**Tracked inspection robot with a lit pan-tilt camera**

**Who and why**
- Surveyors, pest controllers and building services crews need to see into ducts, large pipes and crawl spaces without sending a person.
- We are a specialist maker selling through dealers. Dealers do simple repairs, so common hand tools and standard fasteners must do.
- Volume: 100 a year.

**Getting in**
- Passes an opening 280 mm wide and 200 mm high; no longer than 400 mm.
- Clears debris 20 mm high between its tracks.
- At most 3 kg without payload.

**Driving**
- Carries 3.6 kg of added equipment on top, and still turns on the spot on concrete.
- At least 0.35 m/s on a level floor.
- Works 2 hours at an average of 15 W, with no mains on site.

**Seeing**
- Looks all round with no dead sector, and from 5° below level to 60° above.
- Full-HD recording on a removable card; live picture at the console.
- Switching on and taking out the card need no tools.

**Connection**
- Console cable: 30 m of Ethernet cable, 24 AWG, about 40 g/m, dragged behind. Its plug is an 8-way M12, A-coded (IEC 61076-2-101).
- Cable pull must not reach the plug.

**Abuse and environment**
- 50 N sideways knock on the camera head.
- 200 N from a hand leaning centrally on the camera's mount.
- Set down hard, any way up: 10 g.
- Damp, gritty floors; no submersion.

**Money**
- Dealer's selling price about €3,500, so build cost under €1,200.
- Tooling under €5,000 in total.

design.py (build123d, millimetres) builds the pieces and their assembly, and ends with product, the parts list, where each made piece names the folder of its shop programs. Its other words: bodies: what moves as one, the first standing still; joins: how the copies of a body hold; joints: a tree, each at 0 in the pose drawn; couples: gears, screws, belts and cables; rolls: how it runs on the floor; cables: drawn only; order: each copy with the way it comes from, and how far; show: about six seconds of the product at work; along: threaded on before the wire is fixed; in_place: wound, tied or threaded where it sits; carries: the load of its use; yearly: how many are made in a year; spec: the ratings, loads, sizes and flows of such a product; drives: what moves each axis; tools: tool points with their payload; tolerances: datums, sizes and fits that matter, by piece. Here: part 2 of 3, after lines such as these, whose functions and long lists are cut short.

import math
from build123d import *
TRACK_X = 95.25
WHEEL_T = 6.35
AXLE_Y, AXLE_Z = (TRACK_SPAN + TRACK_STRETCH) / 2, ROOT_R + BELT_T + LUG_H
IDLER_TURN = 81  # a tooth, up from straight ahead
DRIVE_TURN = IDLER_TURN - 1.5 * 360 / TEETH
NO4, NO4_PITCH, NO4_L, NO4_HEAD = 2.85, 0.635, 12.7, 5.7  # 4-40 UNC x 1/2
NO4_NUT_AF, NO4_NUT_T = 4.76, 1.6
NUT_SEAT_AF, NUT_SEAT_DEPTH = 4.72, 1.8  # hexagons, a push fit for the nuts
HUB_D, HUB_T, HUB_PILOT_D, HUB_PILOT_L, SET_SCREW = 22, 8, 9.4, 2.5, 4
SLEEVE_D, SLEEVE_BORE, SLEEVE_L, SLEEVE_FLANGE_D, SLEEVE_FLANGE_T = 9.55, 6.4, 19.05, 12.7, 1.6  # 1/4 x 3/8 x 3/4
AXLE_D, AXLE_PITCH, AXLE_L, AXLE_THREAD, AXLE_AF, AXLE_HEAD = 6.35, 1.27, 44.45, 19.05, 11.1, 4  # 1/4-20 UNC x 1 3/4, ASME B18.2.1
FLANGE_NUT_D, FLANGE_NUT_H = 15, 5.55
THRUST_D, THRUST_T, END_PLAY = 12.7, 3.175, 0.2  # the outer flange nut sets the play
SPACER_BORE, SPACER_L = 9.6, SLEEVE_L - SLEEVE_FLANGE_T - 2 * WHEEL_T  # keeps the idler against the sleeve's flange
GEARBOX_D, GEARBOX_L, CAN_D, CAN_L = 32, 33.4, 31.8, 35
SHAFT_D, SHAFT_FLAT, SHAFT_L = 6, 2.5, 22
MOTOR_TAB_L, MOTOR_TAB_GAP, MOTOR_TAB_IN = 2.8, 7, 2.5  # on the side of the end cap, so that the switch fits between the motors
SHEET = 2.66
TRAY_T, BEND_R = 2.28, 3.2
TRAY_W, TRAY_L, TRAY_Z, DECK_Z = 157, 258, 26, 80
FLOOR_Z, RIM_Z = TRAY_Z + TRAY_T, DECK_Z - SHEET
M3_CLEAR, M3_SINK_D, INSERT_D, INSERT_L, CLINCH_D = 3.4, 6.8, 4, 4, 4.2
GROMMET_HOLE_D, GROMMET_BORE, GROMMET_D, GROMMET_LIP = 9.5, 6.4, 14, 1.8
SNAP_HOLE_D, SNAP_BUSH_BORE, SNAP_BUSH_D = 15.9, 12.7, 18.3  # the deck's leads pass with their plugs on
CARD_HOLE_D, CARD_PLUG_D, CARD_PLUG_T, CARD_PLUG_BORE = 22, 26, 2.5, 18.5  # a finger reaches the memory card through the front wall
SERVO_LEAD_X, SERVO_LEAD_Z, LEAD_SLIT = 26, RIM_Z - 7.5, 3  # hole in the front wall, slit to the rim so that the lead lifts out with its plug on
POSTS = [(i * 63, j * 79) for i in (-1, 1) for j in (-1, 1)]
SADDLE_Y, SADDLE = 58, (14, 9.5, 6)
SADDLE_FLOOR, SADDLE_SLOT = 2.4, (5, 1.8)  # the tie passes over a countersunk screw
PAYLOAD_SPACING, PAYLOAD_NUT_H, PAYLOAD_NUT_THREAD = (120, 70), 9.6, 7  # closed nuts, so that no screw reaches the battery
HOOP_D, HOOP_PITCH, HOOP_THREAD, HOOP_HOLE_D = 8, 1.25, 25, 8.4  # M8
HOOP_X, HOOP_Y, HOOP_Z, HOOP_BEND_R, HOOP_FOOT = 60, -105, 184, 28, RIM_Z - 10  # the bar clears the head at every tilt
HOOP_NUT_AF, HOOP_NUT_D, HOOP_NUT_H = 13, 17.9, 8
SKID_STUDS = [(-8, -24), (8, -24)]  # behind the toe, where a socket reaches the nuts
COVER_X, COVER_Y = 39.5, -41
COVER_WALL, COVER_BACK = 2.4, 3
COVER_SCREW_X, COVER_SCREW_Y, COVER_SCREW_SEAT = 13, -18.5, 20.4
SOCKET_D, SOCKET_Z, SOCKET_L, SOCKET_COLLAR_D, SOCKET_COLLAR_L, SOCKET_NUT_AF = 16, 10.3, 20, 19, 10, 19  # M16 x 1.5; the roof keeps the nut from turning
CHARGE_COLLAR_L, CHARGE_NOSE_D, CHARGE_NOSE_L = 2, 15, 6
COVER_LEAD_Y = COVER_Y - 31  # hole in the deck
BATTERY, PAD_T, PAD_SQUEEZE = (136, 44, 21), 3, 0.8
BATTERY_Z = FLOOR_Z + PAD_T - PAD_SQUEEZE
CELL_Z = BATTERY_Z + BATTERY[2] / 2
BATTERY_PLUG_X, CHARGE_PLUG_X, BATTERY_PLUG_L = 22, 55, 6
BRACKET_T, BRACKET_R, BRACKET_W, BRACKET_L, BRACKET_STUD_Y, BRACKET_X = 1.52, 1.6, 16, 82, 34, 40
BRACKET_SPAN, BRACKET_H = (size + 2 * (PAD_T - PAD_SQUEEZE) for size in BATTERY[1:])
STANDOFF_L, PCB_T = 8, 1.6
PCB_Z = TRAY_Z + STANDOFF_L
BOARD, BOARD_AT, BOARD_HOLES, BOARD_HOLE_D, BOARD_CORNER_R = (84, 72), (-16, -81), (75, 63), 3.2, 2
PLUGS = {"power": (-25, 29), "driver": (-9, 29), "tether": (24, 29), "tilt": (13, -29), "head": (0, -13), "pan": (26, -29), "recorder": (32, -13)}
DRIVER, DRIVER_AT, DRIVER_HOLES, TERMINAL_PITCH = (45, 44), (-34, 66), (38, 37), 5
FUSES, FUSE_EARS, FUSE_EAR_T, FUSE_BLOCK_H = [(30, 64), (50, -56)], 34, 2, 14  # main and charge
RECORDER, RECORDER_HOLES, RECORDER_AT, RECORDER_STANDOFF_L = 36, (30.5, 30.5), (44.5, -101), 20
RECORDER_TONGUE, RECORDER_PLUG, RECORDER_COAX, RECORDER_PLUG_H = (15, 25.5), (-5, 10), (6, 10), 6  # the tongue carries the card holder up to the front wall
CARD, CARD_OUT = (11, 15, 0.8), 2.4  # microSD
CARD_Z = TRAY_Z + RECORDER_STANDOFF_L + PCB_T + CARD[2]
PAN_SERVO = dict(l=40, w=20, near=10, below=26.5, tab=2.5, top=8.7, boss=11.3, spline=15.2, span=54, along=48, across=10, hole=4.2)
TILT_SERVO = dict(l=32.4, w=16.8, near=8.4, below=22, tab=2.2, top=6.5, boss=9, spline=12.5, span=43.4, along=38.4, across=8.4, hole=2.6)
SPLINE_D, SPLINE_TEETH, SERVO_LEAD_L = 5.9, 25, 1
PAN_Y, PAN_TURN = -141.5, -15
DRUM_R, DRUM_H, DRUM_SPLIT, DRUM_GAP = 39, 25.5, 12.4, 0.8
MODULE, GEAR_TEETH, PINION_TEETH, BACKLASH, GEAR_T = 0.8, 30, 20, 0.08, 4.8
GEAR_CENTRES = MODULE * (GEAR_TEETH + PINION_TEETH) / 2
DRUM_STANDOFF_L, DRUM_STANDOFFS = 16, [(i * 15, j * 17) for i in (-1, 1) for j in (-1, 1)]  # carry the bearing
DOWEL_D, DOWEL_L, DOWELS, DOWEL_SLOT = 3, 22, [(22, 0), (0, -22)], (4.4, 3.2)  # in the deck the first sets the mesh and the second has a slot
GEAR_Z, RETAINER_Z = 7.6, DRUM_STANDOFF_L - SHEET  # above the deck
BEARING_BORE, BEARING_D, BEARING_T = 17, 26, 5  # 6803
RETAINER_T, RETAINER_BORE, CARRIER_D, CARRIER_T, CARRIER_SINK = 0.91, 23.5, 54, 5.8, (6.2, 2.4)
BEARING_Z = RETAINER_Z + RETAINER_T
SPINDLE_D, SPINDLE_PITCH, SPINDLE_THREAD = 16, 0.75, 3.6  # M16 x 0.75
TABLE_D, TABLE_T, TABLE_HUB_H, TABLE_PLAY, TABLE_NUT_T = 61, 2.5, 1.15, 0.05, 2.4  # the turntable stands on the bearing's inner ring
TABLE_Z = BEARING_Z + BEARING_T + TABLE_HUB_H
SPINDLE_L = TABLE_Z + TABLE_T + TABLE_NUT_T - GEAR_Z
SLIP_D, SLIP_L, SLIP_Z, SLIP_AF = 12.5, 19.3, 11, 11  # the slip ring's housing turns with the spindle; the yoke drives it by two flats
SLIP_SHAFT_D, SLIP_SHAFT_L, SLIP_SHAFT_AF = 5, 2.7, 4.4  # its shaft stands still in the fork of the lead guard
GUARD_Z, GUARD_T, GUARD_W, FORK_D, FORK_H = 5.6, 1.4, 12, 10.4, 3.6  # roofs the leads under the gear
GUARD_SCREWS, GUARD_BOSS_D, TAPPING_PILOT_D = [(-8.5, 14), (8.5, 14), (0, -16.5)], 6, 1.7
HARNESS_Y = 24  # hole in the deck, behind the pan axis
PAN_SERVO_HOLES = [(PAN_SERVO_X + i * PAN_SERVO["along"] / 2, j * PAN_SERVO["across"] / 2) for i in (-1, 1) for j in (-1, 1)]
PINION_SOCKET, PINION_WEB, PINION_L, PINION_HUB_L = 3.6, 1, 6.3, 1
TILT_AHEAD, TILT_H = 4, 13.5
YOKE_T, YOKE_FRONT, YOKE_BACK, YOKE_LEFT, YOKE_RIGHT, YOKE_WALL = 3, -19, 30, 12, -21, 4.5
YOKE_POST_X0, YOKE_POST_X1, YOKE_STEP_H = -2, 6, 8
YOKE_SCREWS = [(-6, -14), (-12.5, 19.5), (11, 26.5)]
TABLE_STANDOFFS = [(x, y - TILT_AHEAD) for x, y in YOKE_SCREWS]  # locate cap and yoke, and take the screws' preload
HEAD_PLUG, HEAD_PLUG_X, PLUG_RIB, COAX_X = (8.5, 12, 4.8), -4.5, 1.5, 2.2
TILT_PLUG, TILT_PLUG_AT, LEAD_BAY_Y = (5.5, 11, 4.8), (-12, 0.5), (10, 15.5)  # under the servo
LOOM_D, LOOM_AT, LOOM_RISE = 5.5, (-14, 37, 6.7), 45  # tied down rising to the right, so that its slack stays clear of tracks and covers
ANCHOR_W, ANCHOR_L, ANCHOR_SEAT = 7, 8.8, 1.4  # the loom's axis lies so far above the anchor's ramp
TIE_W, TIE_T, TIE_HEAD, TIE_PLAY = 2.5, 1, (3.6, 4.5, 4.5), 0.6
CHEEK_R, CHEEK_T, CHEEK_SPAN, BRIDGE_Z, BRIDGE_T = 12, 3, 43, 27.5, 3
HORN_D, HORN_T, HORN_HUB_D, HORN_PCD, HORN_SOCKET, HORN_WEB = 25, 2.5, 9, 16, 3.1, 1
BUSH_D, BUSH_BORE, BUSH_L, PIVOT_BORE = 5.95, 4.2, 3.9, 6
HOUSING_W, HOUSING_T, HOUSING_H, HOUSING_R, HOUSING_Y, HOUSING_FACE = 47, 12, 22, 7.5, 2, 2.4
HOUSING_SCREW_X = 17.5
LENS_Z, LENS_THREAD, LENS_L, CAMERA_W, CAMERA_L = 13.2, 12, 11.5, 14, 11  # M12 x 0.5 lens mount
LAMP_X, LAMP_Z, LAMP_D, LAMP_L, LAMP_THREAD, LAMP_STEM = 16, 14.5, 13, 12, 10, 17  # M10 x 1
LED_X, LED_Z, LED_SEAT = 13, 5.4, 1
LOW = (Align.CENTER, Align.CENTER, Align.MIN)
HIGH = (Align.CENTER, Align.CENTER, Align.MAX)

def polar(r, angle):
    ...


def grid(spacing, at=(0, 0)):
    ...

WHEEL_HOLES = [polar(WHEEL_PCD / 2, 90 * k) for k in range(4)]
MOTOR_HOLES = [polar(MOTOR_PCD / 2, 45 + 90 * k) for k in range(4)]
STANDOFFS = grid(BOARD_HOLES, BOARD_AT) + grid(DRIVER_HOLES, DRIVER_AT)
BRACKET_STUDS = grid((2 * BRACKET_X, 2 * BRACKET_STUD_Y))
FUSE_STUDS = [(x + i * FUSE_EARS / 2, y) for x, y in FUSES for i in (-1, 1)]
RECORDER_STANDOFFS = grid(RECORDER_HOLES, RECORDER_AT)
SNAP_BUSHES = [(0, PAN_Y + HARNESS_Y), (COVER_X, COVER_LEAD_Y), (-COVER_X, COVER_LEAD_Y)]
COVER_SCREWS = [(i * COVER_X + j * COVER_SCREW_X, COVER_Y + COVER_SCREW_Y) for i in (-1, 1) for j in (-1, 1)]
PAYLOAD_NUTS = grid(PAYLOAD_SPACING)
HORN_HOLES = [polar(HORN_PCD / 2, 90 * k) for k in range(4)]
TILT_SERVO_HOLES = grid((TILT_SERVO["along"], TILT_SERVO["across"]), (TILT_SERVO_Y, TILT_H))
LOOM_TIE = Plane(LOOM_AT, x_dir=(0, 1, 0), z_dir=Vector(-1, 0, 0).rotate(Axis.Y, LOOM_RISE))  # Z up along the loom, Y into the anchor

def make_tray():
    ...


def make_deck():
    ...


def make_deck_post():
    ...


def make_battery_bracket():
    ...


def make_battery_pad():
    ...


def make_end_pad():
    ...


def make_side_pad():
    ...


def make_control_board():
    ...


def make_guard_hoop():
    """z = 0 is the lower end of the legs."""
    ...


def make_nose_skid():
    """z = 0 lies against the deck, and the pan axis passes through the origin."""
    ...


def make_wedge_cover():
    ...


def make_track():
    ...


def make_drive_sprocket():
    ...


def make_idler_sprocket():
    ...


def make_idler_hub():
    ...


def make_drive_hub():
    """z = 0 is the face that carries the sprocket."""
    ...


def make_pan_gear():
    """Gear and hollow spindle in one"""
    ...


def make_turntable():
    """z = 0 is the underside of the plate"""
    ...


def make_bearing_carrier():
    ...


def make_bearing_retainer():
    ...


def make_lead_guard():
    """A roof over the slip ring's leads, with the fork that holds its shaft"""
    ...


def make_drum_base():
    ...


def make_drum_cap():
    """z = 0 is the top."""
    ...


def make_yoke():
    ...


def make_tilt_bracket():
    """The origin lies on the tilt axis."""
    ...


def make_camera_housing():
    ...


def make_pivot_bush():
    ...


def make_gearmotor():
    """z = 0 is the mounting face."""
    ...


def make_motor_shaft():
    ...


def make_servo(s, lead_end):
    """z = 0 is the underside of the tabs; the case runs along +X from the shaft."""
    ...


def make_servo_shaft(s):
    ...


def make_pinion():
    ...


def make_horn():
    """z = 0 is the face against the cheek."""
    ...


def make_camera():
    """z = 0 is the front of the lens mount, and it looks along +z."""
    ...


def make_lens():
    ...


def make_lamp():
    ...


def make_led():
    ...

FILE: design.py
def make_connector(size):
    with BuildPart() as plug:
        Box(*size, align=LOW)
        Box(size[0] + 2 * PLUG_RIB, PLUG_RIB, size[2], align=LOW)
        with Locations(*[(0, j * size[1] / 2, size[2] / 2) for j in (-1, 1)]):
            Box(size[0] - 1.6, 1, size[2] - 1.6, mode=Mode.SUBTRACT)
    return plug.part


def make_slip_ring_housing():
    """z = 0 is the end with the shaft; the leads leave sideways at the other."""
    with BuildPart() as housing:
        Cylinder(SLIP_D / 2, SLIP_L, align=LOW)
        chamfer(housing.edges().group_by(Axis.Z)[-1], 0.4)
        with Locations((0, 0, SLIP_L)), GridLocations(SLIP_AF + 2, 0, 2, 1):
            Box(2, SLIP_D, SLIP_Z + SLIP_L - GEAR_Z - SPINDLE_L, align=HIGH, mode=Mode.SUBTRACT)
        Cylinder(SLIP_SHAFT_D / 2 + 0.02, 12, align=LOW, mode=Mode.SUBTRACT)
    return housing.part


def make_slip_ring_shaft():
    with BuildPart() as shaft:
        with Locations((0, 0, -SLIP_SHAFT_L)):
            Cylinder(SLIP_SHAFT_D / 2, SLIP_SHAFT_L + 12, align=LOW)
            with GridLocations(0, SLIP_SHAFT_AF + 2, 1, 2):
                Box(SLIP_SHAFT_D, 2, SLIP_SHAFT_L, align=LOW, mode=Mode.SUBTRACT)
    return shaft.part


def make_panel_socket(tether):
    """z = 0 is the panel's face."""
    collar = SOCKET_COLLAR_L if tether else CHARGE_COLLAR_L
    with BuildPart() as socket:
        Cylinder(SOCKET_COLLAR_D / 2, collar, align=LOW)
        chamfer(socket.edges().group_by(Axis.Z)[-1], 0.8)
        with GridLocations(SOCKET_COLLAR_D, 0, 2, 1):  # spanner flats
            Box(2, SOCKET_COLLAR_D, min(collar, 4), align=LOW, mode=Mode.SUBTRACT)
        Cylinder(SOCKET_D / 2, SOCKET_L - 6, align=HIGH)
        Cylinder(5, SOCKET_L, align=HIGH)
        if tether:
            with Locations((0, 0, collar)):  # IEC 61076-2-101, M12 x 1, A-coded: the plug screws in by its knurled nut
                Cylinder(6, 8, align=HIGH, mode=Mode.SUBTRACT)
                Cylinder(4.1, 8, align=HIGH)
                with Locations((0, 0), *[polar(2.75, 90 + 360 * (k + 0.5) / 7) for k in range(7)]):
                    Cylinder(0.45, 6, align=HIGH, mode=Mode.SUBTRACT)
                with Locations((0, 4)):
                    Box(1.4, 1.6, 7, align=HIGH, mode=Mode.SUBTRACT)
        else:
            Cylinder(CHARGE_NOSE_D / 2, CHARGE_NOSE_L, align=LOW)
            with Locations((0, 0, CHARGE_NOSE_L)):
                Cylinder(6.3, 2, align=HIGH, mode=Mode.SUBTRACT)
                with PolarLocations(3.5, 2):  # sunk contacts
                    Cylinder(1.25, 9, align=HIGH, mode=Mode.SUBTRACT)
                with Locations((0, 6)):
                    Box(2, 1.6, 2, align=HIGH)
    return socket.part


def make_socket_cap():
    with BuildPart() as cap:
        Cylinder(SOCKET_COLLAR_D / 2 - 0.5, CHARGE_NOSE_L, align=LOW)
        fillet(cap.edges().group_by(Axis.Z)[-1], 1)
        with Locations((0, SOCKET_COLLAR_D / 2, CHARGE_NOSE_L - 1)):  # tab to pull it by
            Box(6, 8, 1.5, align=HIGH)
        Cylinder(CHARGE_NOSE_D / 2 - 0.25, CHARGE_NOSE_L - CHARGE_COLLAR_L, align=LOW, mode=Mode.SUBTRACT)  # stretched over the socket's nose
    return cap.part


def make_battery():
    with BuildPart() as pack:
        Box(*BATTERY, align=LOW)
        fillet(pack.edges(), 3)
        with Locations((BATTERY_PLUG_X, BATTERY[1] / 2, BATTERY[2] / 2), (CHARGE_PLUG_X, -BATTERY[1] / 2, BATTERY[2] / 2)):  # XT30: load and charge
            Box(10.2, 2 * BATTERY_PLUG_L, 5.2)
    return pack.part


def make_motor_driver():
    with BuildPart() as driver:
        with BuildSketch():
            RectangleRounded(*DRIVER, 1.5)
            with Locations(*grid(DRIVER_HOLES)):
                Circle(BOARD_HOLE_D / 2, mode=Mode.SUBTRACT)
        extrude(amount=PCB_T)
        with Locations((0, 0, PCB_T)):
            with Locations((DRIVER[0] / 2 - 4, 0)):  # motor and battery terminals
                Box(8, 6 * TERMINAL_PITCH, 10, align=LOW)
            with Locations((8, 3.5 - DRIVER[1] / 2)):  # signal terminals
                Box(14, 7, 8.5, align=LOW)
            with Locations((4 - DRIVER[0] / 2, 0)):  # DIP switches
                Box(6.5, 16, 4, align=LOW)
            with Locations((-2, 3)):  # heat sink
                Box(22, 24, 3, align=LOW)
                with GridLocations(4, 0, 6, 1):
                    Box(1.5, 24, 10, align=LOW)
            with Locations((-7, -15)):
                Cylinder(4, 11, align=LOW)
        with Locations((DRIVER[0] / 2 - 4, 0, PCB_T + 10)), GridLocations(0, TERMINAL_PITCH, 1, 6):
            Cylinder(1.7, 2, align=HIGH, mode=Mode.SUBTRACT)
    return driver.part


def make_recorder():
    """The card goes in from -Y."""
    with BuildPart() as recorder:
        with BuildSketch():
            RectangleRounded(RECORDER, RECORDER, 2.5)
            Rectangle(*RECORDER_TONGUE, align=(Align.CENTER, Align.MAX))
            with Locations(*grid(RECORDER_HOLES)):
                Circle(BOARD_HOLE_D / 2, mode=Mode.SUBTRACT)
        extrude(amount=PCB_T)
        with Locations((0, 0, PCB_T)):
            with Locations(RECORDER_PLUG):
                Box(10, 4.5, RECORDER_PLUG_H, align=LOW)
            with Locations(RECORDER_COAX):  # MMCX
                Cylinder(1.8, RECORDER_PLUG_H, align=LOW)
            with Locations((0, -2)):  # processor
                Box(12, 12, 1.4, align=LOW)
            with Locations((0, -RECORDER_TONGUE[1])):  # push-push card holder
                Box(14, 14, 2 * CARD[2], align=(Align.CENTER, Align.MIN, Align.MIN))
        with Locations((0, -RECORDER_TONGUE[1], PCB_T + CARD[2])):
            Box(CARD[0] + 0.04, CARD[1] - CARD_OUT, CARD[2] - 0.04, align=(Align.CENTER, Align.MIN, Align.CENTER), mode=Mode.SUBTRACT)
    return recorder.part


def make_card():
    with BuildPart() as card:
        Box(*CARD, align=(Align.CENTER, Align.MIN, Align.CENTER))
        fillet(card.edges().filter_by(Axis.Z), 0.8)
    return card.part


def make_card_plug():
    """z = 0 is the outside of the wall."""
    with BuildPart() as plug:
        Cylinder(CARD_PLUG_D / 2, CARD_PLUG_T, align=LOW)
        fillet(plug.edges().group_by(Axis.Z)[-1], 1.5)
        Cylinder(CARD_HOLE_D / 2, TRAY_T, align=HIGH)
        with Locations((0, 0, -TRAY_T)):
            Cone(CARD_HOLE_D / 2 - 0.4, CARD_HOLE_D / 2 + 0.6, GROMMET_LIP, align=HIGH)
        with Locations((0, 0, 1)):
            Cylinder(CARD_PLUG_BORE / 2, CARD_HOLE_D, align=HIGH, mode=Mode.SUBTRACT)
    return plug.part


def make_fuse_block():
    with BuildPart() as block:
        with BuildSketch():
            SlotCenterToCenter(FUSE_EARS, 10)
            with Locations((-FUSE_EARS / 2, 0), (FUSE_EARS / 2, 0)):
                Circle(1.9, mode=Mode.SUBTRACT)
        extrude(amount=FUSE_EAR_T)
        Box(16, 22, FUSE_BLOCK_H, align=LOW)
        with Locations((0, 0, 8)):
            Box(6.3, 32, 0.8)
        with Locations((0, 0, FUSE_BLOCK_H)), GridLocations(0, 9.3, 1, 2):
            Box(0.65, 5.3, 7, align=HIGH, mode=Mode.SUBTRACT)
    return block.part


def make_fuse():
    with BuildPart() as fuse:  # ISO 8820-3 type C
        Box(5, 19, 12, align=LOW)
        chamfer(fuse.edges().group_by(Axis.Z)[-1], 0.6)
        with GridLocations(0, 9.3, 1, 2):
            Box(0.7, 5.2, 6.5, align=HIGH)
    return fuse.part


def make_switch():
    """z = 0 is the inside of the wall."""
    with BuildPart() as switch:
        Box(14, 28, 16, align=HIGH)
        with Locations((0, -8, -16), (0, 8, -16)):
            Box(6.3, 0.8, 8, align=HIGH)
        Cylinder(6, 10, align=LOW)
        with Locations(Pos(0, 0, 7) * Rot(-9, 0, 0)):
            Cone(1.8, 2.8, 18, align=LOW)
            with Locations((0, 0, 18)):
                Sphere(2.8)
    return switch.part


def make_saddle():
    with BuildPart() as saddle:
        Box(*SADDLE, align=LOW)
        with Locations((0, 0, SADDLE_FLOOR)):
            Box(SADDLE[0] - 6, SADDLE[1], SADDLE[2], align=LOW, mode=Mode.SUBTRACT)
            Box(SADDLE[0], *SADDLE_SLOT, align=LOW, mode=Mode.SUBTRACT)
            CounterSinkHole(M3_CLEAR / 2, M3_SINK_D / 2, counter_sink_angle=90)
    return saddle.part


def make_cable_tie():
    """Drawn tight round the loom and its anchor, the tail cut off. The loom runs along z."""
    with BuildPart() as tie:
        for grow, mode in ((TIE_T, Mode.ADD), (0, Mode.SUBTRACT)):
            with BuildSketch():
                Circle(LOOM_D / 2 + grow)
                with Locations((0, ANCHOR_SEAT)):
                    Circle(ANCHOR_W / 2 + grow)
            extrude(amount=TIE_W / 2, both=True, mode=mode)
        with Locations((ANCHOR_W / 2 + TIE_T / 2, 0)):
            Box(*TIE_HEAD, align=(Align.MIN, Align.CENTER, Align.CENTER))
    return tie.part


def make_grommet():
    with BuildPart() as grommet:
        with Locations((0, 0, TRAY_T / 2)):
            Cylinder(GROMMET_D / 2, GROMMET_LIP, align=LOW)
        fillet(grommet.edges().group_by(Axis.Z)[-1], 1.2)
        Cylinder(GROMMET_HOLE_D / 2, TRAY_T)
        with Locations((0, 0, -TRAY_T / 2)):
            Cone(GROMMET_HOLE_D / 2 - 0.4, GROMMET_HOLE_D / 2 + 0.6, GROMMET_LIP, align=HIGH)
        Hole(GROMMET_BORE / 2)
        Box(0.4, GROMMET_D, GROMMET_D, align=(Align.CENTER, Align.MIN, Align.CENTER), mode=Mode.SUBTRACT)  # split, to go round the lead
    return grommet.part


def make_snap_bush():
    """z = 0 is the underside of the head."""
    body = SNAP_HOLE_D / 2 - 0.05
    with BuildPart() as bush:
        Cylinder(SNAP_BUSH_D / 2, 1, align=LOW)
        Cylinder(body, SHEET + 0.1, align=HIGH)
        with Locations((0, 0, -SHEET - 0.1)):
            Cone(body - 0.2, body + 0.4, 2, align=HIGH)
        Hole(SNAP_BUSH_BORE / 2)
        with Locations((0, 0, -0.5)):
            Box(SNAP_BUSH_D, 1, 2 * SHEET, align=HIGH, mode=Mode.SUBTRACT)
    return bush.part


# ---------------------------------------------------------------- fasteners

def make_ring(d, bore, length, align=LOW):
    with BuildPart() as ring:
        Cylinder(d / 2, length, align=align)
        Hole(bore / 2)
    return ring.part


def make_flanged(d, bore, length, flange_d, flange_t):
    """A flange on z = 0, and the shank below it."""
    with BuildPart() as part:
        Cylinder(d / 2, length, align=HIGH)
        chamfer(part.edges().group_by(Axis.Z)[0], 0.25)
        Cylinder(flange_d / 2, flange_t, align=LOW)
        Hole(bore / 2)
    return part.part


def make_closed_nut():
    """z = 0 lies against the sheet, and the shank below it."""
    with BuildPart() as nut:
        Cylinder(CLINCH_D / 2, 0.9, align=HIGH)
        Cylinder(3.15, PAYLOAD_NUT_H, align=LOW)
        with Locations((0, 0, PAYLOAD_NUT_THREAD)):
            Cylinder(1.5, PAYLOAD_NUT_THREAD + 0.9, align=HIGH, mode=Mode.SUBTRACT)
    return nut.part


def make_nut(d, af, height, flange=None):
    with BuildPart() as nut:
        with BuildSketch():
            RegularPolygon(af / 2, 6, major_radius=False)
        extrude(amount=height)
        if flange:
            Cone(flange / 2, af / 2, 1.8, align=LOW)
            Cylinder(flange / 2, 0.8, align=LOW)
        Hole(d / 2)
    return nut.part


def make_screw(d, length, head_d, head_h, head, key=None, flange=None):
    """head: cap, dome, sunk, hex or none. key: across the socket's flats; without it a cross recess. flange: diameter of a flange or captive washer."""
    top = head_h if head in ("cap", "dome", "hex") else 0
    with BuildPart() as screw:
        Cylinder(d / 2, length, align=HIGH)
        chamfer(screw.edges().group_by(Axis.Z)[0], 0.12 * d)
        if head == "sunk":
            Cone(d / 2, head_d / 2, (head_d - d) / 2, align=HIGH)
        elif head == "hex":
            with BuildSketch():
                RegularPolygon(head_d / 2, 6, major_radius=False)
            extrude(amount=head_h)
        elif head != "none":
            Cylinder(head_d / 2, head_h, align=LOW)
            fillet(screw.edges().group_by(Axis.Z)[-1], head_h * (0.1 if head == "cap" else 0.6))
        if flange:
            Cylinder(flange / 2, 0.5, align=LOW)
        if head != "hex":
            with BuildSketch(Plane.XY.offset(top)):
                if key:
                    RegularPolygon(key / 2, 6, major_radius=False)
                else:
                    Rectangle(0.9 * d, 0.22 * d)
                    Rectangle(0.22 * d, 0.9 * d)
            extrude(amount=-0.55 * head_h, mode=Mode.SUBTRACT)
    return screw.part


def make_dowel():
    with BuildPart() as dowel:
        Cylinder(DOWEL_D / 2, DOWEL_L, align=LOW)
        chamfer(dowel.edges().filter_by(GeomType.CIRCLE), 0.3)
    return dowel.part


def make_stud(d, length):
    with BuildPart() as stud:
        Cylinder(d / 2, length, align=LOW)
        chamfer(stud.edges().group_by(Axis.Z)[-1], 0.35)
    return stud.part


# ---------------------------------------------------------------- places

SIDES = (1, -1)  # copy 1 is on the left, copy 2 on the right
WHEEL_IN, WHEEL_OUT = TRACK_X - WHEEL_T / 2, TRACK_X + WHEEL_T / 2
WALL_IN, WALL_OUT = TRAY_W / 2 - TRAY_T, TRAY_W / 2
HUB_OUT = WHEEL_OUT + WHEEL_T
AXLE_HEAD_X = HUB_OUT + SLEEVE_FLANGE_T + END_PLAY / 2 + THRUST_T
FLIP = Rot(180, 0, 0)


def on_axle(side, y, x, turn=0):
    """Z points outward along an axle, x from the robot's middle; X is turned up from straight ahead."""
    ahead, up = polar(1, turn)
    return Plane((side * x, y, AXLE_Z), x_dir=(0, -ahead, up), z_dir=(side, 0, 0)).location


def drive(side, x):
    return on_axle(side, AXLE_Y, x, DRIVE_TURN)


def idler(side, x):
    return on_axle(side, -AXLE_Y, x, IDLER_TURN)


NOSE = Pos(0, PAN_Y, DECK_Z)
PAN = NOSE * Rot(0, 0, PAN_TURN)
PAN_SERVO_AT = NOSE * Pos(-GEAR_CENTRES, 0, -SHEET - PAN_SERVO["tab"])
PINION_TURN = Rot(0, 0, 180 / PINION_TEETH - (PAN_TURN - 180) % (360 / GEAR_TEETH) * GEAR_TEETH / PINION_TEETH)
YOKE = PAN * Pos(0, -TILT_AHEAD, DRUM_H)
TILT = YOKE * Pos(0, 0, TILT_H)
LEFTWARD, RIGHTWARD = Plane.YZ.location, Plane.ZY.location
TILT_SERVO_AT = TILT * Pos(YOKE_POST_X1, 0, 0) * LEFTWARD
HOUSING = TILT * Pos(0, HOUSING_Y, BRIDGE_Z + BRIDGE_T)
FACE = HOUSING * Plane.XZ.offset(HOUSING_T / 2).location
HEAD_PLUG_Y = (TILT_SERVO["l"] - TILT_SERVO["near"] + 0.3 + YOKE_BACK) / 2
REARWARD = Plane((0, 0, 0), x_dir=(-1, 0, 0), z_dir=(0, 1, 0)).location
SOCKETS = [Pos(i * COVER_X, COVER_Y, DECK_Z + SOCKET_Z) * REARWARD for i in SIDES]
SWITCH = Pos(0, TRAY_L / 2 - TRAY_T, AXLE_Z) * REARWARD
FORWARD = Plane.XZ.location
RECORDER_PLACE = Pos(*RECORDER_AT, TRAY_Z + RECORDER_STANDOFF_L)

if __name__ == "__main__":
    track, drive_sprocket, idler_sprocket = make_track(), make_drive_sprocket(), make_idler_sprocket()
    drive_hub, idler_hub, gearmotor, motor_shaft = make_drive_hub(), make_idler_hub(), make_gearmotor(), make_motor_shaft()
    post, bracket, pad, end_pad, side_pad = make_deck_post(), make_battery_bracket(), make_battery_pad(), make_end_pad(), make_side_pad()
    cover, lamp, snap_bush, fuse_block, fuse = make_wedge_cover(), make_lamp(), make_snap_bush(), make_fuse_block(), make_fuse()
    button_6, button_8 = (make_screw(3, length, 5.7, 1.65, "dome", 2) for length in (6, 8))
    sunk_8 = make_screw(3, 8, 6.72, 1.86, "sunk", 2)
    cover_screw, guard_screw = make_screw(3, 25, 5.6, 2.4, "dome"), make_screw(2.2, 6.5, 4.2, 1.8, "dome")
    servo_screw, yoke_screw = make_screw(3, 9.5, 5.5, 3.5, "cap", 2.5, flange=7), make_screw(3, 6, 5.2, 1.65, "dome", 2, flange=6.9)
    tapping, horn_screw = make_screw(2.2, 9.5, 4.2, 1.8, "dome"), make_screw(2.5, 6, 5, 2.1, "dome")
    hub_screw, idler_screw = make_screw(NO4, NO4_L, 4.7, 2.85, "cap", 2.38), make_screw(NO4, NO4_L, NO4_HEAD, 2, "sunk")
    idler_nut, dowel = make_nut(NO4, NO4_NUT_AF, NO4_NUT_T), make_dowel()
    set_screw = make_screw(SET_SCREW, 8, SET_SCREW, 4, "none", 2)
    axle_bolt = make_screw(AXLE_D, AXLE_L, AXLE_AF, AXLE_HEAD, "hex")
    flange_nut = make_nut(AXLE_D, AXLE_AF, FLANGE_NUT_H, flange=FLANGE_NUT_D)
    sleeve = make_flanged(SLEEVE_D, SLEEVE_BORE, SLEEVE_L - SLEEVE_FLANGE_T, SLEEVE_FLANGE_D, SLEEVE_FLANGE_T)
    thrust, spacer = make_ring(THRUST_D, 6.5, THRUST_T), make_ring(THRUST_D, SPACER_BORE, SPACER_L, HIGH)
    insert, standoff, stud = make_ring(INSERT_D, 3, INSERT_L, HIGH), make_ring(CLINCH_D, 3, STANDOFF_L), make_stud(3, 10)
    drum_standoff, recorder_standoff = make_ring(CLINCH_D, 3, DRUM_STANDOFF_L), make_ring(CLINCH_D, 3, RECORDER_STANDOFF_L)
    clinch, lock_nut = make_flanged(CLINCH_D, 3, 0.9, 6.3, 1.5), make_nut(3, 5.5, 4)
    payload_nut, hoop_nut = make_closed_nut(), make_nut(HOOP_D, HOOP_NUT_AF, HOOP_NUT_H, flange=HOOP_NUT_D)
    lamp_nut, socket_nut = make_ring(14.5, LAMP_THREAD, 3), make_nut(SOCKET_D, SOCKET_NUT_AF, 3)

    assembly = Compound(children=[
        Pos(0, 0, TRAY_Z) * make_tray(),  # Tray-1
        Pos(0, 0, RIM_Z) * make_deck(),  # Deck-1
        *[Pos(x, y, FLOOR_Z) * post for x, y in POSTS],  # Deck post
        *[Pos(x, y, TRAY_Z) * FLIP * button_8 for x, y in POSTS],  # Post screw, thread lock
        *[Pos(x, y, DECK_Z) * sunk_8 for x, y in POSTS],  # Deck screw, nylon patch
        *[Pos(i * TRACK_X, 0, AXLE_Z) * track for i in SIDES],  # Track
        *[on_axle(i, AXLE_Y, WALL_IN) * gearmotor for i in SIDES],  # Gearmotor
        *[drive(i, WALL_IN) * Rot(0, 0, 45) * motor_shaft for i in SIDES],  # Gearmotor shaft
        *[on_axle(i, AXLE_Y, WALL_OUT) * Pos(*p) * button_8 for i in SIDES for p in MOTOR_HOLES],  # Motor screw, thread lock
        *[drive(i, WHEEL_IN) * drive_hub for i in SIDES],  # Drive hub
        *[drive(i, WHEEL_IN - HUB_T / 2) * Rot(0, 0, 45) * Pos(SHAFT_FLAT + 8, 0, 0) * LEFTWARD * set_screw for i in SIDES],  # Set screw, thread lock
        *[drive(i, WHEEL_IN) * drive_sprocket for i in SIDES],  # Drive sprocket
        *[drive(i, WHEEL_OUT) * Pos(*p) * hub_screw for i in SIDES for p in WHEEL_HOLES],  # Hub screw, thread lock
        *[idler(i, WHEEL_IN) * idler_sprocket for i in SIDES],  # Idler sprocket
        *[idler(i, WHEEL_OUT) * idler_hub for i in SIDES],  # Idler hub
        *[idler(i, WHEEL_IN) * Pos(*p) * FLIP * idler_screw for i in SIDES for p in WHEEL_HOLES],  # Idler screw, thread lock
        *[idler(i, HUB_OUT - NUT_SEAT_DEPTH) * Pos(*p) * Rot(0, 0, 30 + 90 * k) * idler_nut for i in SIDES for k, p in enumerate(WHEEL_HOLES)],  # Idler nut
        *[idler(i, HUB_OUT) * sleeve for i in SIDES],  # Bronze sleeve
        *[idler(i, WHEEL_IN) * spacer for i in SIDES],  # Wheel spacer
        *[idler(i, AXLE_HEAD_X) * axle_bolt for i in SIDES],  # Axle bolt
        *[idler(i, x) * thrust for i in SIDES for x in (AXLE_HEAD_X - THRUST_T, WALL_OUT + FLANGE_NUT_H)],  # Thrust washer
        *[at * flange_nut for i in SIDES for at in (idler(i, WALL_OUT), idler(i, WALL_IN) * FLIP)],  # Serrated flange nut
        *[Pos(x, y, TRAY_Z) * standoff for x, y in STANDOFFS],  # Standoff
        *[Pos(x, y, TRAY_Z) * recorder_standoff for x, y in RECORDER_STANDOFFS],  # Recorder standoff
        *[Pos(x, y, TRAY_Z) * stud for x, y in BRACKET_STUDS + FUSE_STUDS],  # Stud
        *[Pos(0, 0, z) * pad for z in (FLOOR_Z, BATTERY_Z + BATTERY[2])],  # Battery pad
        *[Plane((i * WALL_IN, 0, CELL_Z), x_dir=(0, 1, 0), z_dir=(-i, 0, 0)).location * end_pad for i in SIDES],  # End pad
        Pos(0, 0, BATTERY_Z) * make_battery(),  # Battery-1
        *[Pos(i * BRACKET_X, 0, FLOOR_Z) * bracket for i in (-1, 1)],  # Battery bracket
        *[Plane((i * BRACKET_X, j * BRACKET_SPAN / 2, CELL_Z), x_dir=(1, 0, 0), z_dir=(0, -j, 0)).location * side_pad for i in (-1, 1) for j in (-1, 1)],  # Side pad
        *[Pos(x, y, FLOOR_Z + BRACKET_T) * lock_nut for x, y in BRACKET_STUDS],  # Lock nut
        *[Pos(x, y, FLOOR_Z + FUSE_EAR_T) * lock_nut for x, y in FUSE_STUDS],  # Lock nut
        *[Pos(x, y, FLOOR_Z) * fuse_block for x, y in FUSES],  # Fuse block
        Pos(*FUSES[0], FLOOR_Z + FUSE_BLOCK_H) * fuse,  # Fuse-1
        Pos(*FUSES[1], FLOOR_Z + FUSE_BLOCK_H) * make_fuse(),  # Charge fuse-1
        Pos(*DRIVER_AT, PCB_Z) * make_motor_driver(),  # Motor driver-1
        Pos(*BOARD_AT, PCB_Z) * make_control_board(),  # Control board-1
        *[Pos(x, y, PCB_Z + PCB_T) * button_6 for x, y in STANDOFFS],  # Board screw, nylon patch
        RECORDER_PLACE * make_recorder(),  # Video recorder-1
        *[RECORDER_PLACE * Pos(x, y, PCB_T) * button_6 for x, y in grid(RECORDER_HOLES)],  # Board screw, nylon patch
        RECORDER_PLACE * Pos(0, -RECORDER_TONGUE[1] - CARD_OUT, PCB_T + CARD[2]) * make_card(),  # Memory card-1
        Pos(RECORDER_AT[0], -TRAY_L / 2, CARD_Z) * FORWARD * make_card_plug(),  # Card plug-1
        SWITCH * make_switch(),  # Power switch-1
        SWITCH * Pos(0, 0, TRAY_T) * make_nut(12, 15, 2.4),  # Switch nut-1
        Pos(SERVO_LEAD_X, (TRAY_T - TRAY_L) / 2, SERVO_LEAD_Z) * FORWARD * make_grommet(),  # Grommet-1
        *[Pos(x, y, DECK_Z) * snap_bush for x, y in SNAP_BUSHES],  # Snap bush
        *[Pos(x, y, RIM_Z) * FLIP * clinch for x, y in COVER_SCREWS + [(0, SADDLE_Y)]],  # Clinch nut
        *[Pos(i * COVER_X, COVER_Y, DECK_Z) * cover for i in SIDES],  # Wedge cover
        *[Pos(x, y, DECK_Z + COVER_SCREW_SEAT) * cover_screw for x, y in COVER_SCREWS],  # Cover screw, nylon patch
        SOCKETS[0] * make_panel_socket(True),  # Tether socket-1
        SOCKETS[1] * make_panel_socket(False),  # Charging socket-1
        SOCKETS[1] * Pos(0, 0, CHARGE_COLLAR_L) * make_socket_cap(),  # Socket cap-1
        *[at * Pos(0, 0, -COVER_BACK) * FLIP * socket_nut for at in SOCKETS],  # Socket nut
        Pos(0, SADDLE_Y, DECK_Z) * make_saddle(),  # Tether saddle-1
        Pos(0, SADDLE_Y, DECK_Z + SADDLE_FLOOR) * sunk_8,  # Saddle screw, nylon patch-1
        *[Pos(x, y, RIM_Z) * FLIP * payload_nut for x, y in PAYLOAD_NUTS],  # Payload nut
        Pos(0, HOOP_Y, HOOP_FOOT) * make_guard_hoop(),  # Guard hoop-1
        *[Pos(i * HOOP_X, HOOP_Y) * at * hoop_nut for at in (Pos(0, 0, DECK_Z), Pos(0, 0, RIM_Z) * FLIP) for i in SIDES],  # Hoop nut
        *[NOSE * Pos(x, y) * FLIP * stud for x, y in SKID_STUDS],  # Stud
        NOSE * Pos(0, 0, -SHEET) * make_nose_skid(),  # Nose skid-1
        *[NOSE * Pos(x, y, -SHEET - TRAY_T) * FLIP * lock_nut for x, y in SKID_STUDS],  # Lock nut
        *[NOSE * Pos(x, y, -SHEET) * drum_standoff for x, y in DRUM_STANDOFFS],  # Drum standoff
        NOSE * make_drum_base(),  # Drum base-1
        *[NOSE * Pos(*p) * FLIP * insert for p in PAN_SERVO_HOLES],  # Insert
        PAN_SERVO_AT * make_servo(PAN_SERVO, 1),  # Pan servo-1
        PAN_SERVO_AT * PINION_TURN * make_servo_shaft(PAN_SERVO),  # Pan servo shaft-1
        PAN_SERVO_AT * PINION_TURN * Pos(0, 0, PAN_SERVO["spline"] - PINION_SOCKET) * make_pinion(),  # Pinion-1
        PAN_SERVO_AT * Pos(0, 0, PAN_SERVO["spline"] + PINION_WEB) * button_6,  # Spline screw, thread lock-1
        *[NOSE * Pos(x, y, -SHEET - PAN_SERVO["tab"]) * FLIP * servo_screw for x, y in PAN_SERVO_HOLES],  # Pan servo screw, nylon patch
        NOSE * Pos(0, 0, GUARD_Z) * make_lead_guard(),  # Lead guard-1
        *[NOSE * Pos(x, y, GUARD_Z + GUARD_T) * guard_screw for x, y in GUARD_SCREWS],  # Guard screw
        NOSE * Pos(0, 0, RETAINER_Z) * make_bearing_retainer(),  # Bearing retainer-1
        NOSE * Pos(0, 0, BEARING_Z) * make_bearing_carrier(),  # Bearing carrier-1
        NOSE * Pos(0, 0, BEARING_Z) * make_ring(BEARING_D, 20.1, BEARING_T),  # Pan bearing outer ring-1
        NOSE * Pos(0, 0, BEARING_Z) * make_ring(19.9, BEARING_BORE, BEARING_T),  # Pan bearing inner ring-1
        *[NOSE * Pos(x, y, -SHEET) * dowel for x, y in DOWELS],  # Dowel
        *[NOSE * Pos(x, y, BEARING_Z + CARRIER_T - CARRIER_SINK[1]) * button_8 for x, y in DRUM_STANDOFFS],  # Drum screw, nylon patch
        PAN * Pos(0, 0, GEAR_Z) * make_pan_gear(),  # Pan gear-1
        PAN * Pos(0, 0, SLIP_Z) * make_slip_ring_housing(),  # Slip ring housing-1
        NOSE * Pos(0, 0, SLIP_Z) * make_slip_ring_shaft(),  # Slip ring shaft-1
        PAN * Pos(0, 0, TABLE_Z) * make_turntable(),  # Turntable-1
        *[PAN * Pos(x, y, TABLE_Z) * standoff for x, y in TABLE_STANDOFFS],  # Standoff
        PAN * Pos(0, 0, TABLE_Z + TABLE_T) * make_nut(SPINDLE_D, SOCKET_NUT_AF, TABLE_NUT_T),  # Spindle nut, thread lock-1
        PAN * Pos(0, 0, DRUM_H) * make_drum_cap(),  # Drum cap-1
        YOKE * make_yoke(),  # Yoke-1
        *[YOKE * Pos(x, y, YOKE_T) * yoke_screw for x, y in YOKE_SCREWS],  # Yoke screw, nylon patch
        YOKE * Pos(HEAD_PLUG_X, HEAD_PLUG_Y) * make_connector(HEAD_PLUG),  # Head connector-1
        YOKE * Pos(*TILT_PLUG_AT) * make_connector(TILT_PLUG),  # Tilt connector-1
        TILT * Pos(YOKE_RIGHT, 0, 0) * RIGHTWARD * make_ring(5, 4, INSERT_L, HIGH),  # Pivot insert-1
        TILT * Pos(YOKE_RIGHT, 0, 0) * RIGHTWARD * make_pivot_bush(),  # Pivot bush-1
        TILT * Pos(YOKE_RIGHT - BUSH_L, 0, 0) * RIGHTWARD * make_screw(4, 8, 7, 4, "cap", 3),  # Pivot screw, nylon patch-1
        TILT_SERVO_AT * make_servo(TILT_SERVO, -1),  # Tilt servo-1
        TILT_SERVO_AT * make_servo_shaft(TILT_SERVO),  # Tilt servo shaft-1
        *[YOKE * Pos(YOKE_POST_X1 + TILT_SERVO["tab"], y, z) * LEFTWARD * tapping for y, z in TILT_SERVO_HOLES],  # Tilt servo screw
        TILT * Pos(CHEEK_SPAN / 2, 0, 0) * LEFTWARD * make_horn(),  # Servo horn-1
        TILT_SERVO_AT * Pos(0, 0, TILT_SERVO["spline"] + HORN_WEB) * button_6,  # Spline screw, thread lock-2
        TILT * make_tilt_bracket(),  # Tilt bracket-1
        *[TILT * Pos(CHEEK_SPAN / 2 + CHEEK_T, y, z) * LEFTWARD * horn_screw for y, z in HORN_HOLES],  # Horn screw, nylon patch
        HOUSING * make_camera_housing(),  # Camera housing-1
        *[HOUSING * Pos(i * HOUSING_SCREW_X, 0) * FLIP * insert for i in SIDES],  # Insert
        *[HOUSING * Pos(i * HOUSING_SCREW_X, 0, -BRIDGE_T) * FLIP * sunk_8 for i in SIDES],  # Housing screw, nylon patch
        FACE * Pos(0, LENS_Z, -HOUSING_FACE) * make_camera(),  # Camera-1
        FACE * Pos(0, LENS_Z) * make_lens(),  # Lens-1
        *[FACE * Pos(i * LAMP_X, LAMP_Z) * lamp for i in SIDES],  # Lamp
        *[FACE * Pos(i * LAMP_X, LAMP_Z, -HOUSING_T) * FLIP * lamp_nut for i in SIDES],  # Lamp nut
        FACE * Pos(LED_X, LED_Z, -LED_SEAT) * make_led(),  # Record lamp-1
        YOKE * LOOM_TIE.location * make_cable_tie(),  # Loom tie-1
    ])


# ---------------------------------------------------------------- wiring


def at(place, x=0, y=0, z=0):
    return [round(v, 3) for v in (place * Pos(x, y, z)).position]


def way(place, x, y, z):
    return list((Vector(at(place, x, y, z)) - Vector(at(place))).normalized())


def lead(d, colour, corners, body="frame"):
    """A lead along straight runs, with a bend of 3.3 diameters' radius at each corner."""
    points = [Vector(c) for c in corners]
    runs = [(b - a).normalized() for a, b in zip(points, points[1:])]
    through = [[body, list(points[0]), list(runs[0])]]
    for corner, before, after in zip(points[1:], runs, runs[1:]):
        reach = 3.3 * d * math.tan(math.radians(before.get_angle(after)) / 2)
        through += [[body, list(corner - before * reach), list(before)], [body, list(corner + after * reach), list(after)]]
    return {"d": d, "finish": colour + " rubber", "through": through + [[body, list(points[-1]), list(runs[-1])]]}

def terminal(k, x=DRIVER_AT[0] + DRIVER[0] / 2, up=0):
    """In line with the driver's terminal k: 0 and 1 battery, 2 and 3 left motor, 4 and 5 right motor."""
    return x, DRIVER_AT[1] + (k - 2.5) * TERMINAL_PITCH, PCB_Z + PCB_T + 4 + up


def into_plug(name, z, dx=0):
    x, y = BOARD_AT[0] + PLUGS[name][0] + dx, BOARD_AT[1] + PLUGS[name][1]
    return [(x, y, z), (x, y, PCB_Z + PCB_T)]


def into_recorder(spot, z):
    x, y, top = at(RECORDER_PLACE, *spot, PCB_T + RECORDER_PLUG_H)
    return [(x, y, z), (x, y, top)]


def from_tab(side, up, y):
    """From a motor's upper or lower tab, forward to y."""
    x, z = side * (WALL_IN - GEARBOX_L - CAN_L + MOTOR_TAB_IN), AXLE_Z + up * MOTOR_TAB_GAP / 2
    return [(x, AXLE_Y - CAN_D / 2 - MOTOR_TAB_L, z), (x, y, z)]


def from_socket(side, dx, z):
    x = side * COVER_X + dx
    return [(x, COVER_Y - SOCKET_L, DECK_Z + SOCKET_Z), (x, COVER_LEAD_Y + 1, DECK_Z + SOCKET_Z), (x, COVER_LEAD_Y + 1, z)]


def from_slip_shaft(x, y, lane, low):
    """Out of the slip ring's shaft, back under the guard, through the deck and round a service loop."""
    z = GUARD_Z - 1.2
    return [at(NOSE, x, y, SLIP_Z - SLIP_SHAFT_L), at(NOSE, x, y, z), at(NOSE, x, 5, z), at(NOSE, lane, 12, z), at(NOSE, lane, HARNESS_Y, z),
            (lane, PAN_Y + HARNESS_Y, LOOP_TOP), (lane, LOOP_Y, LOOP_TOP), (lane, LOOP_Y, low)]


def from_slip_housing(x, z, *corners):
    """Out of the slip ring's housing, along the yoke's bays."""
    return [at(YOKE, *p) for p in ((x, TILT_AHEAD + math.sqrt(SLIP_D**2 / 4 - x**2), z), *corners)]


def tilt_wire(colour, k):
    x, y, low = YOKE_POST_X1 - TILT_SERVO["below"] + 4.5 + 1.2 * k, -TILT_SERVO["near"] - SERVO_LEAD_L, YOKE_T + 0.6
    lane, end = TILT_PLUG_AT[0] + 1.2 * k, TILT_PLUG_AT[1] - TILT_PLUG[1] / 2 + 0.5
    return lead(1.1, colour, [at(YOKE, *p) for p in ((x, y, TILT_H), (x, y - 6, TILT_H), (lane, y - 6, low), (lane, y, low), (lane, end, low - 0.5))], "pan")


def loom(d, colour, start, end=()):
    """From the back of the head, in a slack arch, to the tie on the back of the yoke. 88 mm lie free between camera and anchor."""
    arch = [((-11.5, 37, 55.5), (-0.7, 0.6, -0.3)), ((-27, 43, 34), (-0.1, -0.2, -1)), *[(at(LOOM_TIE.location, z=z), -LOOM_TIE.z_dir) for z in (3, -3)]]
    return {"d": d, "finish": colour + " rubber", "through": [["tilt", at(HOUSING, *p), way(HOUSING, *v)] for p, v in start] + [["pan", at(YOKE, *p), way(YOKE, *v)] for p, v in (*arch, *end)]}


def into_head_plug(dx):
    return [((HEAD_PLUG_X + dx, HEAD_PLUG_Y + HEAD_PLUG[1] / 2 - 0.5, HEAD_PLUG[2] / 2), (0, -1, 0))]


AWG18, RIBBON, COAX = 2.2, 0.8, 1.13
CELL_Y = BATTERY[1] / 2 + BATTERY_PLUG_L
(FUSE_X, FUSE_Y), (CHARGE_X, CHARGE_Y), FUSE_Z, SWITCH_Y = *FUSES, FLOOR_Z + 8, TRAY_L / 2 - TRAY_T - 24
SIGNAL_X, SIGNAL_Y, SIGNAL_Z = DRIVER_AT[0] + 8, DRIVER_AT[1] - DRIVER[1] / 2, PCB_Z + PCB_T + 4
PAN_LEAD = at(PAN_SERVO_AT, PAN_SERVO["l"] - PAN_SERVO["near"] + SERVO_LEAD_L, 0, 4.5 - PAN_SERVO["below"])
LOOP_Y, LOOP_TOP, LOOP_LOW, CHARGE_Z = -32, 70, 52, 63  # service loops: with the tracks off, the deck lifts 90 mm before its leads are unplugged
CAMERA_BACK = HOUSING_FACE - HOUSING_T / 2 + CAMERA_L + 2
BACK = (0, 1, 0)


def thread(male, d, pitch, z0, z1, x=0, y=0):
    return {"male": male, "d": d, "pitch": pitch, "from": [x, y, z0], "to": [x, y, z1]}


def made(folder, material, finish, **more):
    return {"folder": folder, "material": material, "finish": finish, **more}


def copies(name, first, last=None):
    return [f"{name}-{k}" for k in range(first, (last or first) + 1)]


def put(names, way_in, travel):
    return {"put": names, "from": list(way_in), "travel": travel}


UP, DOWN, REAR, FRONT = (0, 0, 1), (0, 0, -1), (0, 1, 0), (0, -1, 0)
HEAD_LEFT, HEAD_RIGHT, HEAD_REAR, HEAD_FRONT = (way(YOKE, *v) for v in ((1, 0, 0), (-1, 0, 0), REAR, FRONT))
# 2.4 ohm and 0.017 N m/A; at 70% through the gears, 1.0 N m takes 1.3 A, and the driver's limit of 2 A gives 1.5 N m
GEARMOTOR = "32 mm planetary DC gear motor 12 V 11 W, neodymium magnets, 71:1, 1.0 N m rated, gears 3 N m at most, 5 A stall, with suppression capacitor"
SLIP_RING = "capsule slip ring 12.5 mm, 8 ways of 2 A and one 75 ohm coaxial way for 3G-SDI, with plugs"
PAN_UNIT = "standard hobby servo, two turns, 5 V, 0.7 N m stall, with potentiometer"
TILT_UNIT = "mini hobby servo 5 V, 0.38 N m stall, with potentiometer"


def side_steps(k, name):
    """Idler and drive wheel of one side."""
    out, inward, four = (SIDES[k - 1], 0, 0), (-SIDES[k - 1], 0, 0), (4 * k - 3, 4 * k)
    return [
        {"group": name + " idler", "steps": [
            {"put": copies("Idler hub", k)},
            put(copies("Idler nut", *four), out, 10),
            put(copies("Idler sprocket", k), inward, 15),
            put(copies("Idler screw, thread lock", *four), inward, 20),
            put(copies("Bronze sleeve", k), out, 25),
            put(copies("Wheel spacer", k), inward, 10),
            put(copies("Thrust washer", 2 * k - 1), out, 10),
            put(copies("Axle bolt", k), out, 50),
            put(copies("Thrust washer", 2 * k), inward, 30),
            put(copies("Serrated flange nut", 2 * k - 1), inward, 30)]},
        put([f"@{name} idler"], out, 30),
        put(copies("Serrated flange nut", 2 * k), inward, 20),
        {"group": name + " drive wheel", "steps": [
            {"put": copies("Drive hub", k)},
            put(copies("Drive sprocket", k), out, 15),
            put(copies("Hub screw, thread lock", *four), out, 20)]},
        put([f"@{name} drive wheel"], out, 30),
        put(copies("Set screw, thread lock", k), way(drive(SIDES[k - 1], 0), 1, 1, 0), 12),
    ]


def motor_steps(k):
    """The shaft goes through the wall aslant, and the motor swings back into place."""
    side, (inward, ahead) = SIDES[k - 1], polar(SHAFT_L + 10, 28)
    return [{"put": [f"Gearmotor-{k}", f"Gearmotor shaft-{k}"], "turn": {"at": [side * WALL_IN, AXLE_Y - GEARBOX_D / 2, AXLE_Z], "axis": [0, 0, side], "angle": 28},
             "path": [[-side * inward, -ahead, 0], [0, 0, 50]]},
            put(copies("Motor screw, thread lock", 4 * k - 3, 4 * k), (side, 0, 0), 15)]


def wheel_bodies(k, name):
    four = (4 * k - 3, 4 * k)
    return {
        name + " drive wheel": [f"{n}-{k}" for n in ("Gearmotor shaft", "Drive hub", "Set screw, thread lock", "Drive sprocket")] + copies("Hub screw, thread lock", *four),
        name + " idler wheel": [f"{n}-{k}" for n in ("Idler sprocket", "Idler hub", "Bronze sleeve", "Wheel spacer")] + copies("Idler screw, thread lock", *four) + copies("Idler nut", *four),
    }


product = {
    "name": "Tracked inspection crawler robot with pan-tilt camera",
    "yearly": 100,
    "pieces": {
        "Tray": made("tray", "aluminium 5052-H32", "aluminium"),
        "Deck": made("deck", "aluminium 5052-H32", "aluminium"),
        "Deck post": made("deck_post", "aluminium 6061-T6", "aluminium"),
        "Guard hoop": made("guard_hoop", "aluminium 6061-T6", "aluminium", threads=[thread(True, HOOP_D, HOOP_PITCH, 0, HOOP_THREAD, i * HOOP_X) for i in SIDES]),
        "Nose skid": made("nose_skid", "aluminium 5052-H32", "aluminium"),
        "Battery bracket": made("battery_bracket", "aluminium 5052-H32", "aluminium"),
        "Battery pad": made("battery_pad", "foam", "dark grey foam"),
        "End pad": made("end_pad", "foam", "dark grey foam"),
        "Side pad": made("side_pad", "foam", "dark grey foam"),
        "Control board": made("control_board", "FR4", "green plastic"),
        "Wedge cover": made("wedge_cover", "ASA", "black plastic"),
        "Track": made("track", "rubber NR", "black rubber"),
        "Drive sprocket": made("drive_sprocket", "HDPE", "black plastic"),
        "Idler sprocket": made("idler_sprocket", "HDPE", "black plastic"),
        "Idler hub": made("idler_hub", "HDPE", "black plastic"),
        "Drive hub": made("drive_hub", "aluminium 6061-T6", "aluminium"),
        "Drum base": made("drum_base", "ASA", "black plastic"),
        "Drum cap": made("drum_cap", "ASA", "black plastic"),
        "Pan gear": made("pan_gear", "aluminium 6061-T6", "aluminium", threads=[thread(True, SPINDLE_D, SPINDLE_PITCH, SPINDLE_L, SPINDLE_L - SPINDLE_THREAD)]),
        "Bearing carrier": made("bearing_carrier", "aluminium 6061-T6", "aluminium"),
        "Bearing retainer": made("bearing_retainer", "stainless steel 304", "stainless steel"),
        "Turntable": made("turntable", "aluminium 6061-T6", "aluminium"),
        "Lead guard": made("lead_guard", "ASA", "black plastic"),
        "Yoke": made("yoke", "ASA", "black plastic"),
        "Tilt bracket": made("tilt_bracket", "ASA", "black plastic"),
        "Camera housing": made("camera_housing", "ASA", "black plastic"),
        "Pivot bush": made("pivot_bush", "brass C360", "brass"),
        "Gearmotor": {"bought": GEARMOTOR, "finish": "zinc steel", "material": "steel", "grams": 205, "threads": [thread(False, 3, 0.5, 0, -7, *p) for p in MOTOR_HOLES]},
        "Gearmotor shaft": {"bought": GEARMOTOR, "finish": "steel", "material": "steel", "grams": 8},
        "Pan servo": {"bought": PAN_UNIT, "finish": "black plastic", "material": "PA6-GF30", "grams": 53},
        "Pan servo shaft": {"bought": PAN_UNIT, "finish": "steel", "material": "steel", "grams": 3, "threads": [thread(False, 3, 0.5, PAN_SERVO["spline"], PAN_SERVO["spline"] - 7)]},
        "Tilt servo": {"bought": TILT_UNIT, "finish": "black plastic", "material": "PA6-GF30", "grams": 28},
        "Tilt servo shaft": {"bought": TILT_UNIT, "finish": "steel", "material": "steel", "grams": 3, "threads": [thread(False, 3, 0.5, TILT_SERVO["spline"], TILT_SERVO["spline"] - 7)]},
        "Pinion": {"bought": "servo pinion, 20 teeth, module 0.8, 25-tooth spline", "finish": "brass", "material": "brass", "grams": 5},
        "Servo horn": {"bought": "round aluminium servo horn 25 mm, 25-tooth spline, four M2.5 holes", "finish": "aluminium", "material": "aluminium", "grams": 3.5,
                       "threads": [thread(False, 2.5, 0.45, 0, -HORN_T, *p) for p in HORN_HOLES]},
        "Pan bearing outer ring": {"bought": "BEARING 6803"},
        "Pan bearing inner ring": {"bought": "BEARING 6803"},
        "Camera": {"bought": "camera module 14 x 14, 1080p 60 fps as 3G-SDI on a 75 ohm MMCX socket, 5 V 1.2 W", "finish": "black plastic", "material": "aluminium", "grams": 6, "threads": [thread(False, LENS_THREAD, 0.5, 0, -6)]},
        # Lens and lock ring are drawn as one
        "Lens": {"bought": "M12 x 0.5 board lens, 120 degrees, with lock ring", "finish": "#2a2a2e plastic", "material": "aluminium", "grams": 4, "threads": [thread(True, LENS_THREAD, 0.5, 0, -HOUSING_FACE - 4)]},
        "Lamp": {"bought": "bolt-in white LED lamp 12 V 1 W, M10 x 1, with its own resistor", "finish": "#f1eee2 plastic", "material": "aluminium", "grams": 5, "threads": [thread(True, LAMP_THREAD, 1, 0, -LAMP_STEM)]},
        "Lamp nut": {"bought": "knurled ring nut M10 x 1", "finish": "aluminium", "material": "aluminium", "grams": 0.7, "threads": [thread(False, LAMP_THREAD, 1, 0, 3)]},
        "Record lamp": {"bought": "LED 5", "finish": "#d8505a plastic"},
        "Slip ring housing": {"bought": SLIP_RING, "finish": "black plastic", "material": "PA6", "grams": 6},
        "Slip ring shaft": {"bought": SLIP_RING, "finish": "black plastic", "material": "PA6", "grams": 2},
        # Plug and socket are drawn mated, as one
        "Head connector": {"bought": "keyed 5-way wire-to-wire connector with panel rib, 2 A", "finish": "black plastic", "material": "PA6", "grams": 0.7},
        "Tilt connector": {"bought": "keyed 3-way wire-to-wire connector with panel rib, 2 A", "finish": "black plastic", "material": "PA6", "grams": 0.5},
        "Battery": {"bought": "lithium polymer battery 11.1 V 3.3 Ah, with protection and balancing circuit, thermistor, and XT30 plugs for load and charge", "finish": "#2f4f8f plastic", "grams": 245},
        "Motor driver": {"bought": "two-channel brushed motor driver, 6 to 18 V, 2 x 5 A, current limit set to 2 A a channel, current sense outputs, R/C inputs, stops on loss of signal",
                         "finish": "#24408a plastic", "material": "FR4", "grams": 20},
        "Video recorder": {"bought": "video recorder board 36 x 43, 3G-SDI in on MMCX, 1080p 60 fps on a microSD card, composite monitor out, 5 V 1.5 W", "finish": "#24408a plastic", "material": "FR4", "grams": 10},
        "Memory card": {"bought": "microSD card", "finish": "black plastic", "material": "PC", "grams": 0.3},
        "Card plug": {"bought": "hollow rubber blanking grommet, 22 mm hole", "finish": "black rubber", "material": "rubber EPDM", "grams": 1.6},
        "Fuse block": {"bought": "blade fuse holder 32 V 30 A with 6.3 mm tabs", "finish": "black plastic", "material": "PA6", "grams": 10},
        "Fuse": {"bought": "blade fuse 10 A 32 V", "finish": "red plastic", "material": "PA6", "grams": 1.5},
        "Charge fuse": {"bought": "blade fuse 5 A 32 V", "finish": "#c8924a plastic", "material": "PA6", "grams": 1.5},
        "Power switch": {"bought": "toggle switch 24 V 15 A, M12 x 0.75 bushing", "finish": "chrome", "grams": 22, "threads": [thread(True, 12, 0.75, 0, 10)]},
        "Switch nut": {"bought": "panel nut M12 x 0.75", "finish": "chrome", "material": "brass", "grams": 1.6, "threads": [thread(False, 12, 0.75, 0, 2.4)]},
        "Tether socket": {"bought": "8-way M12 panel socket for Ethernet cable, A-coded, IP67, fixed by M16 x 1.5, with leads", "finish": "black plastic", "material": "PA6", "grams": 10,
                          "threads": [thread(True, SOCKET_D, 1.5, 0, 6 - SOCKET_L)]},
        "Charging socket": {"bought": "keyed 2-way female panel socket 7 A, fixed by M16 x 1.5", "finish": "black plastic", "material": "PA6", "grams": 8, "threads": [thread(True, SOCKET_D, 1.5, 0, 6 - SOCKET_L)]},
        "Socket cap": {"bought": "push-on rubber dust cap for a 15 mm socket", "finish": "black rubber", "material": "rubber EPDM", "grams": 1},
        "Socket nut": {"bought": "panel nut M16 x 1.5", "finish": "chrome", "material": "brass", "grams": 2.8, "threads": [thread(False, SOCKET_D, 1.5, 0, 3)]},
        "Spindle nut, thread lock": {"bought": "panel nut M16 x 0.75", "finish": "zinc steel", "material": "steel", "grams": 2.1, "threads": [thread(False, SPINDLE_D, SPINDLE_PITCH, 0, TABLE_NUT_T)]},
        "Tether saddle": {"bought": "screw-down cable tie saddle 14 x 9.5, countersunk for M3", "finish": "black plastic", "material": "PA6", "grams": 0.5},
        "Loom tie": {"bought": "nylon cable tie 2.5 x 100, 80 N", "finish": "black plastic", "material": "PA6", "grams": 0.1},
        "Grommet": {"bought": "split push-in rubber grommet, 9.5 mm hole, 6.4 mm bore", "finish": "black rubber", "material": "rubber EPDM", "grams": 0.6},
        "Snap bush": {"bought": "nylon snap-in cable bushing, 15.9 mm hole, 12.7 mm bore", "finish": "black plastic", "material": "PA6", "grams": 0.5},
        "Bronze sleeve": {"bought": "flanged oil-filled bronze sleeve bearing 1/4 x 3/8 x 3/4 in", "finish": "bronze", "material": "sintered bronze", "grams": 5.5},
        "Axle bolt": {"bought": "hex bolt 1/4-20 UNC x 1 3/4", "finish": "zinc steel", "material": "steel", "grams": 13, "threads": [thread(True, AXLE_D, AXLE_PITCH, AXLE_THREAD - AXLE_L, -AXLE_L)]},
        "Serrated flange nut": {"bought": "serrated flange nut 1/4-20 UNC", "finish": "zinc steel", "material": "steel", "grams": 4, "threads": [thread(False, AXLE_D, AXLE_PITCH, 0, FLANGE_NUT_H)]},
        "Thrust washer": {"bought": "nylon thrust washer 1/4 x 1/2 x 1/8 in", "finish": "black plastic", "material": "PA6", "grams": 0.3},
        "Wheel spacer": {"bought": "nylon spacer 3/8 x 1/2 x 3/16 in", "finish": "black plastic", "material": "PA6", "grams": 0.3},
        "Hub screw, thread lock": {"bought": "socket cap screw 4-40 UNC x 1/2", "finish": "zinc steel", "material": "steel", "grams": 0.8, "threads": [thread(True, NO4, NO4_PITCH, 0, -NO4_L)]},
        "Idler screw, thread lock": {"bought": "countersunk cross-recess screw 4-40 UNC x 1/2", "finish": "zinc steel", "material": "steel", "grams": 0.6, "threads": [thread(True, NO4, NO4_PITCH, -2, -NO4_L)]},
        "Idler nut": {"bought": "small pattern hex nut 4-40 UNC", "finish": "zinc steel", "material": "steel", "grams": 0.2, "threads": [thread(False, NO4, NO4_PITCH, 0, NO4_NUT_T)]},
        "Set screw, thread lock": {"bought": "ISO4026 M4x8"},
        "Motor screw, thread lock": {"bought": "ISO7380 M3x8"},
        "Post screw, thread lock": {"bought": "ISO7380 M3x8"},
        "Board screw, nylon patch": {"bought": "ISO7380 M3x6"},
        "Yoke screw, nylon patch": {"bought": "flanged button head socket screw M3 x 6", "finish": "stainless steel", "material": "stainless steel 304", "grams": 0.6, "threads": [thread(True, 3, 0.5, 0, -6)]},
        "Spline screw, thread lock": {"bought": "ISO7380 M3x6"},
        "Pan servo screw, nylon patch": {"bought": "socket cap screw M3 x 10 with captive washer", "finish": "stainless steel", "material": "stainless steel 304", "grams": 1, "threads": [thread(True, 3, 0.5, 0, -9.5)]},
        "Deck screw, nylon patch": {"bought": "ISO10642 M3x8", "finish": "stainless steel"},
        "Housing screw, nylon patch": {"bought": "ISO10642 M3x8"},
        "Cover screw, nylon patch": {"bought": "ISO7045 M3x25"},
        "Saddle screw, nylon patch": {"bought": "ISO10642 M3x8", "finish": "stainless steel"},
        "Drum screw, nylon patch": {"bought": "ISO7380 M3x8"},
        "Guard screw": {"bought": "TAPPING 2.2x6.5"},
        "Dowel": {"bought": "ISO2338 3x22"},
        "Pivot screw, nylon patch": {"bought": "ISO4762 M4x8", "finish": "stainless steel"},
        "Tilt servo screw": {"bought": "TAPPING 2.2x9.5"},
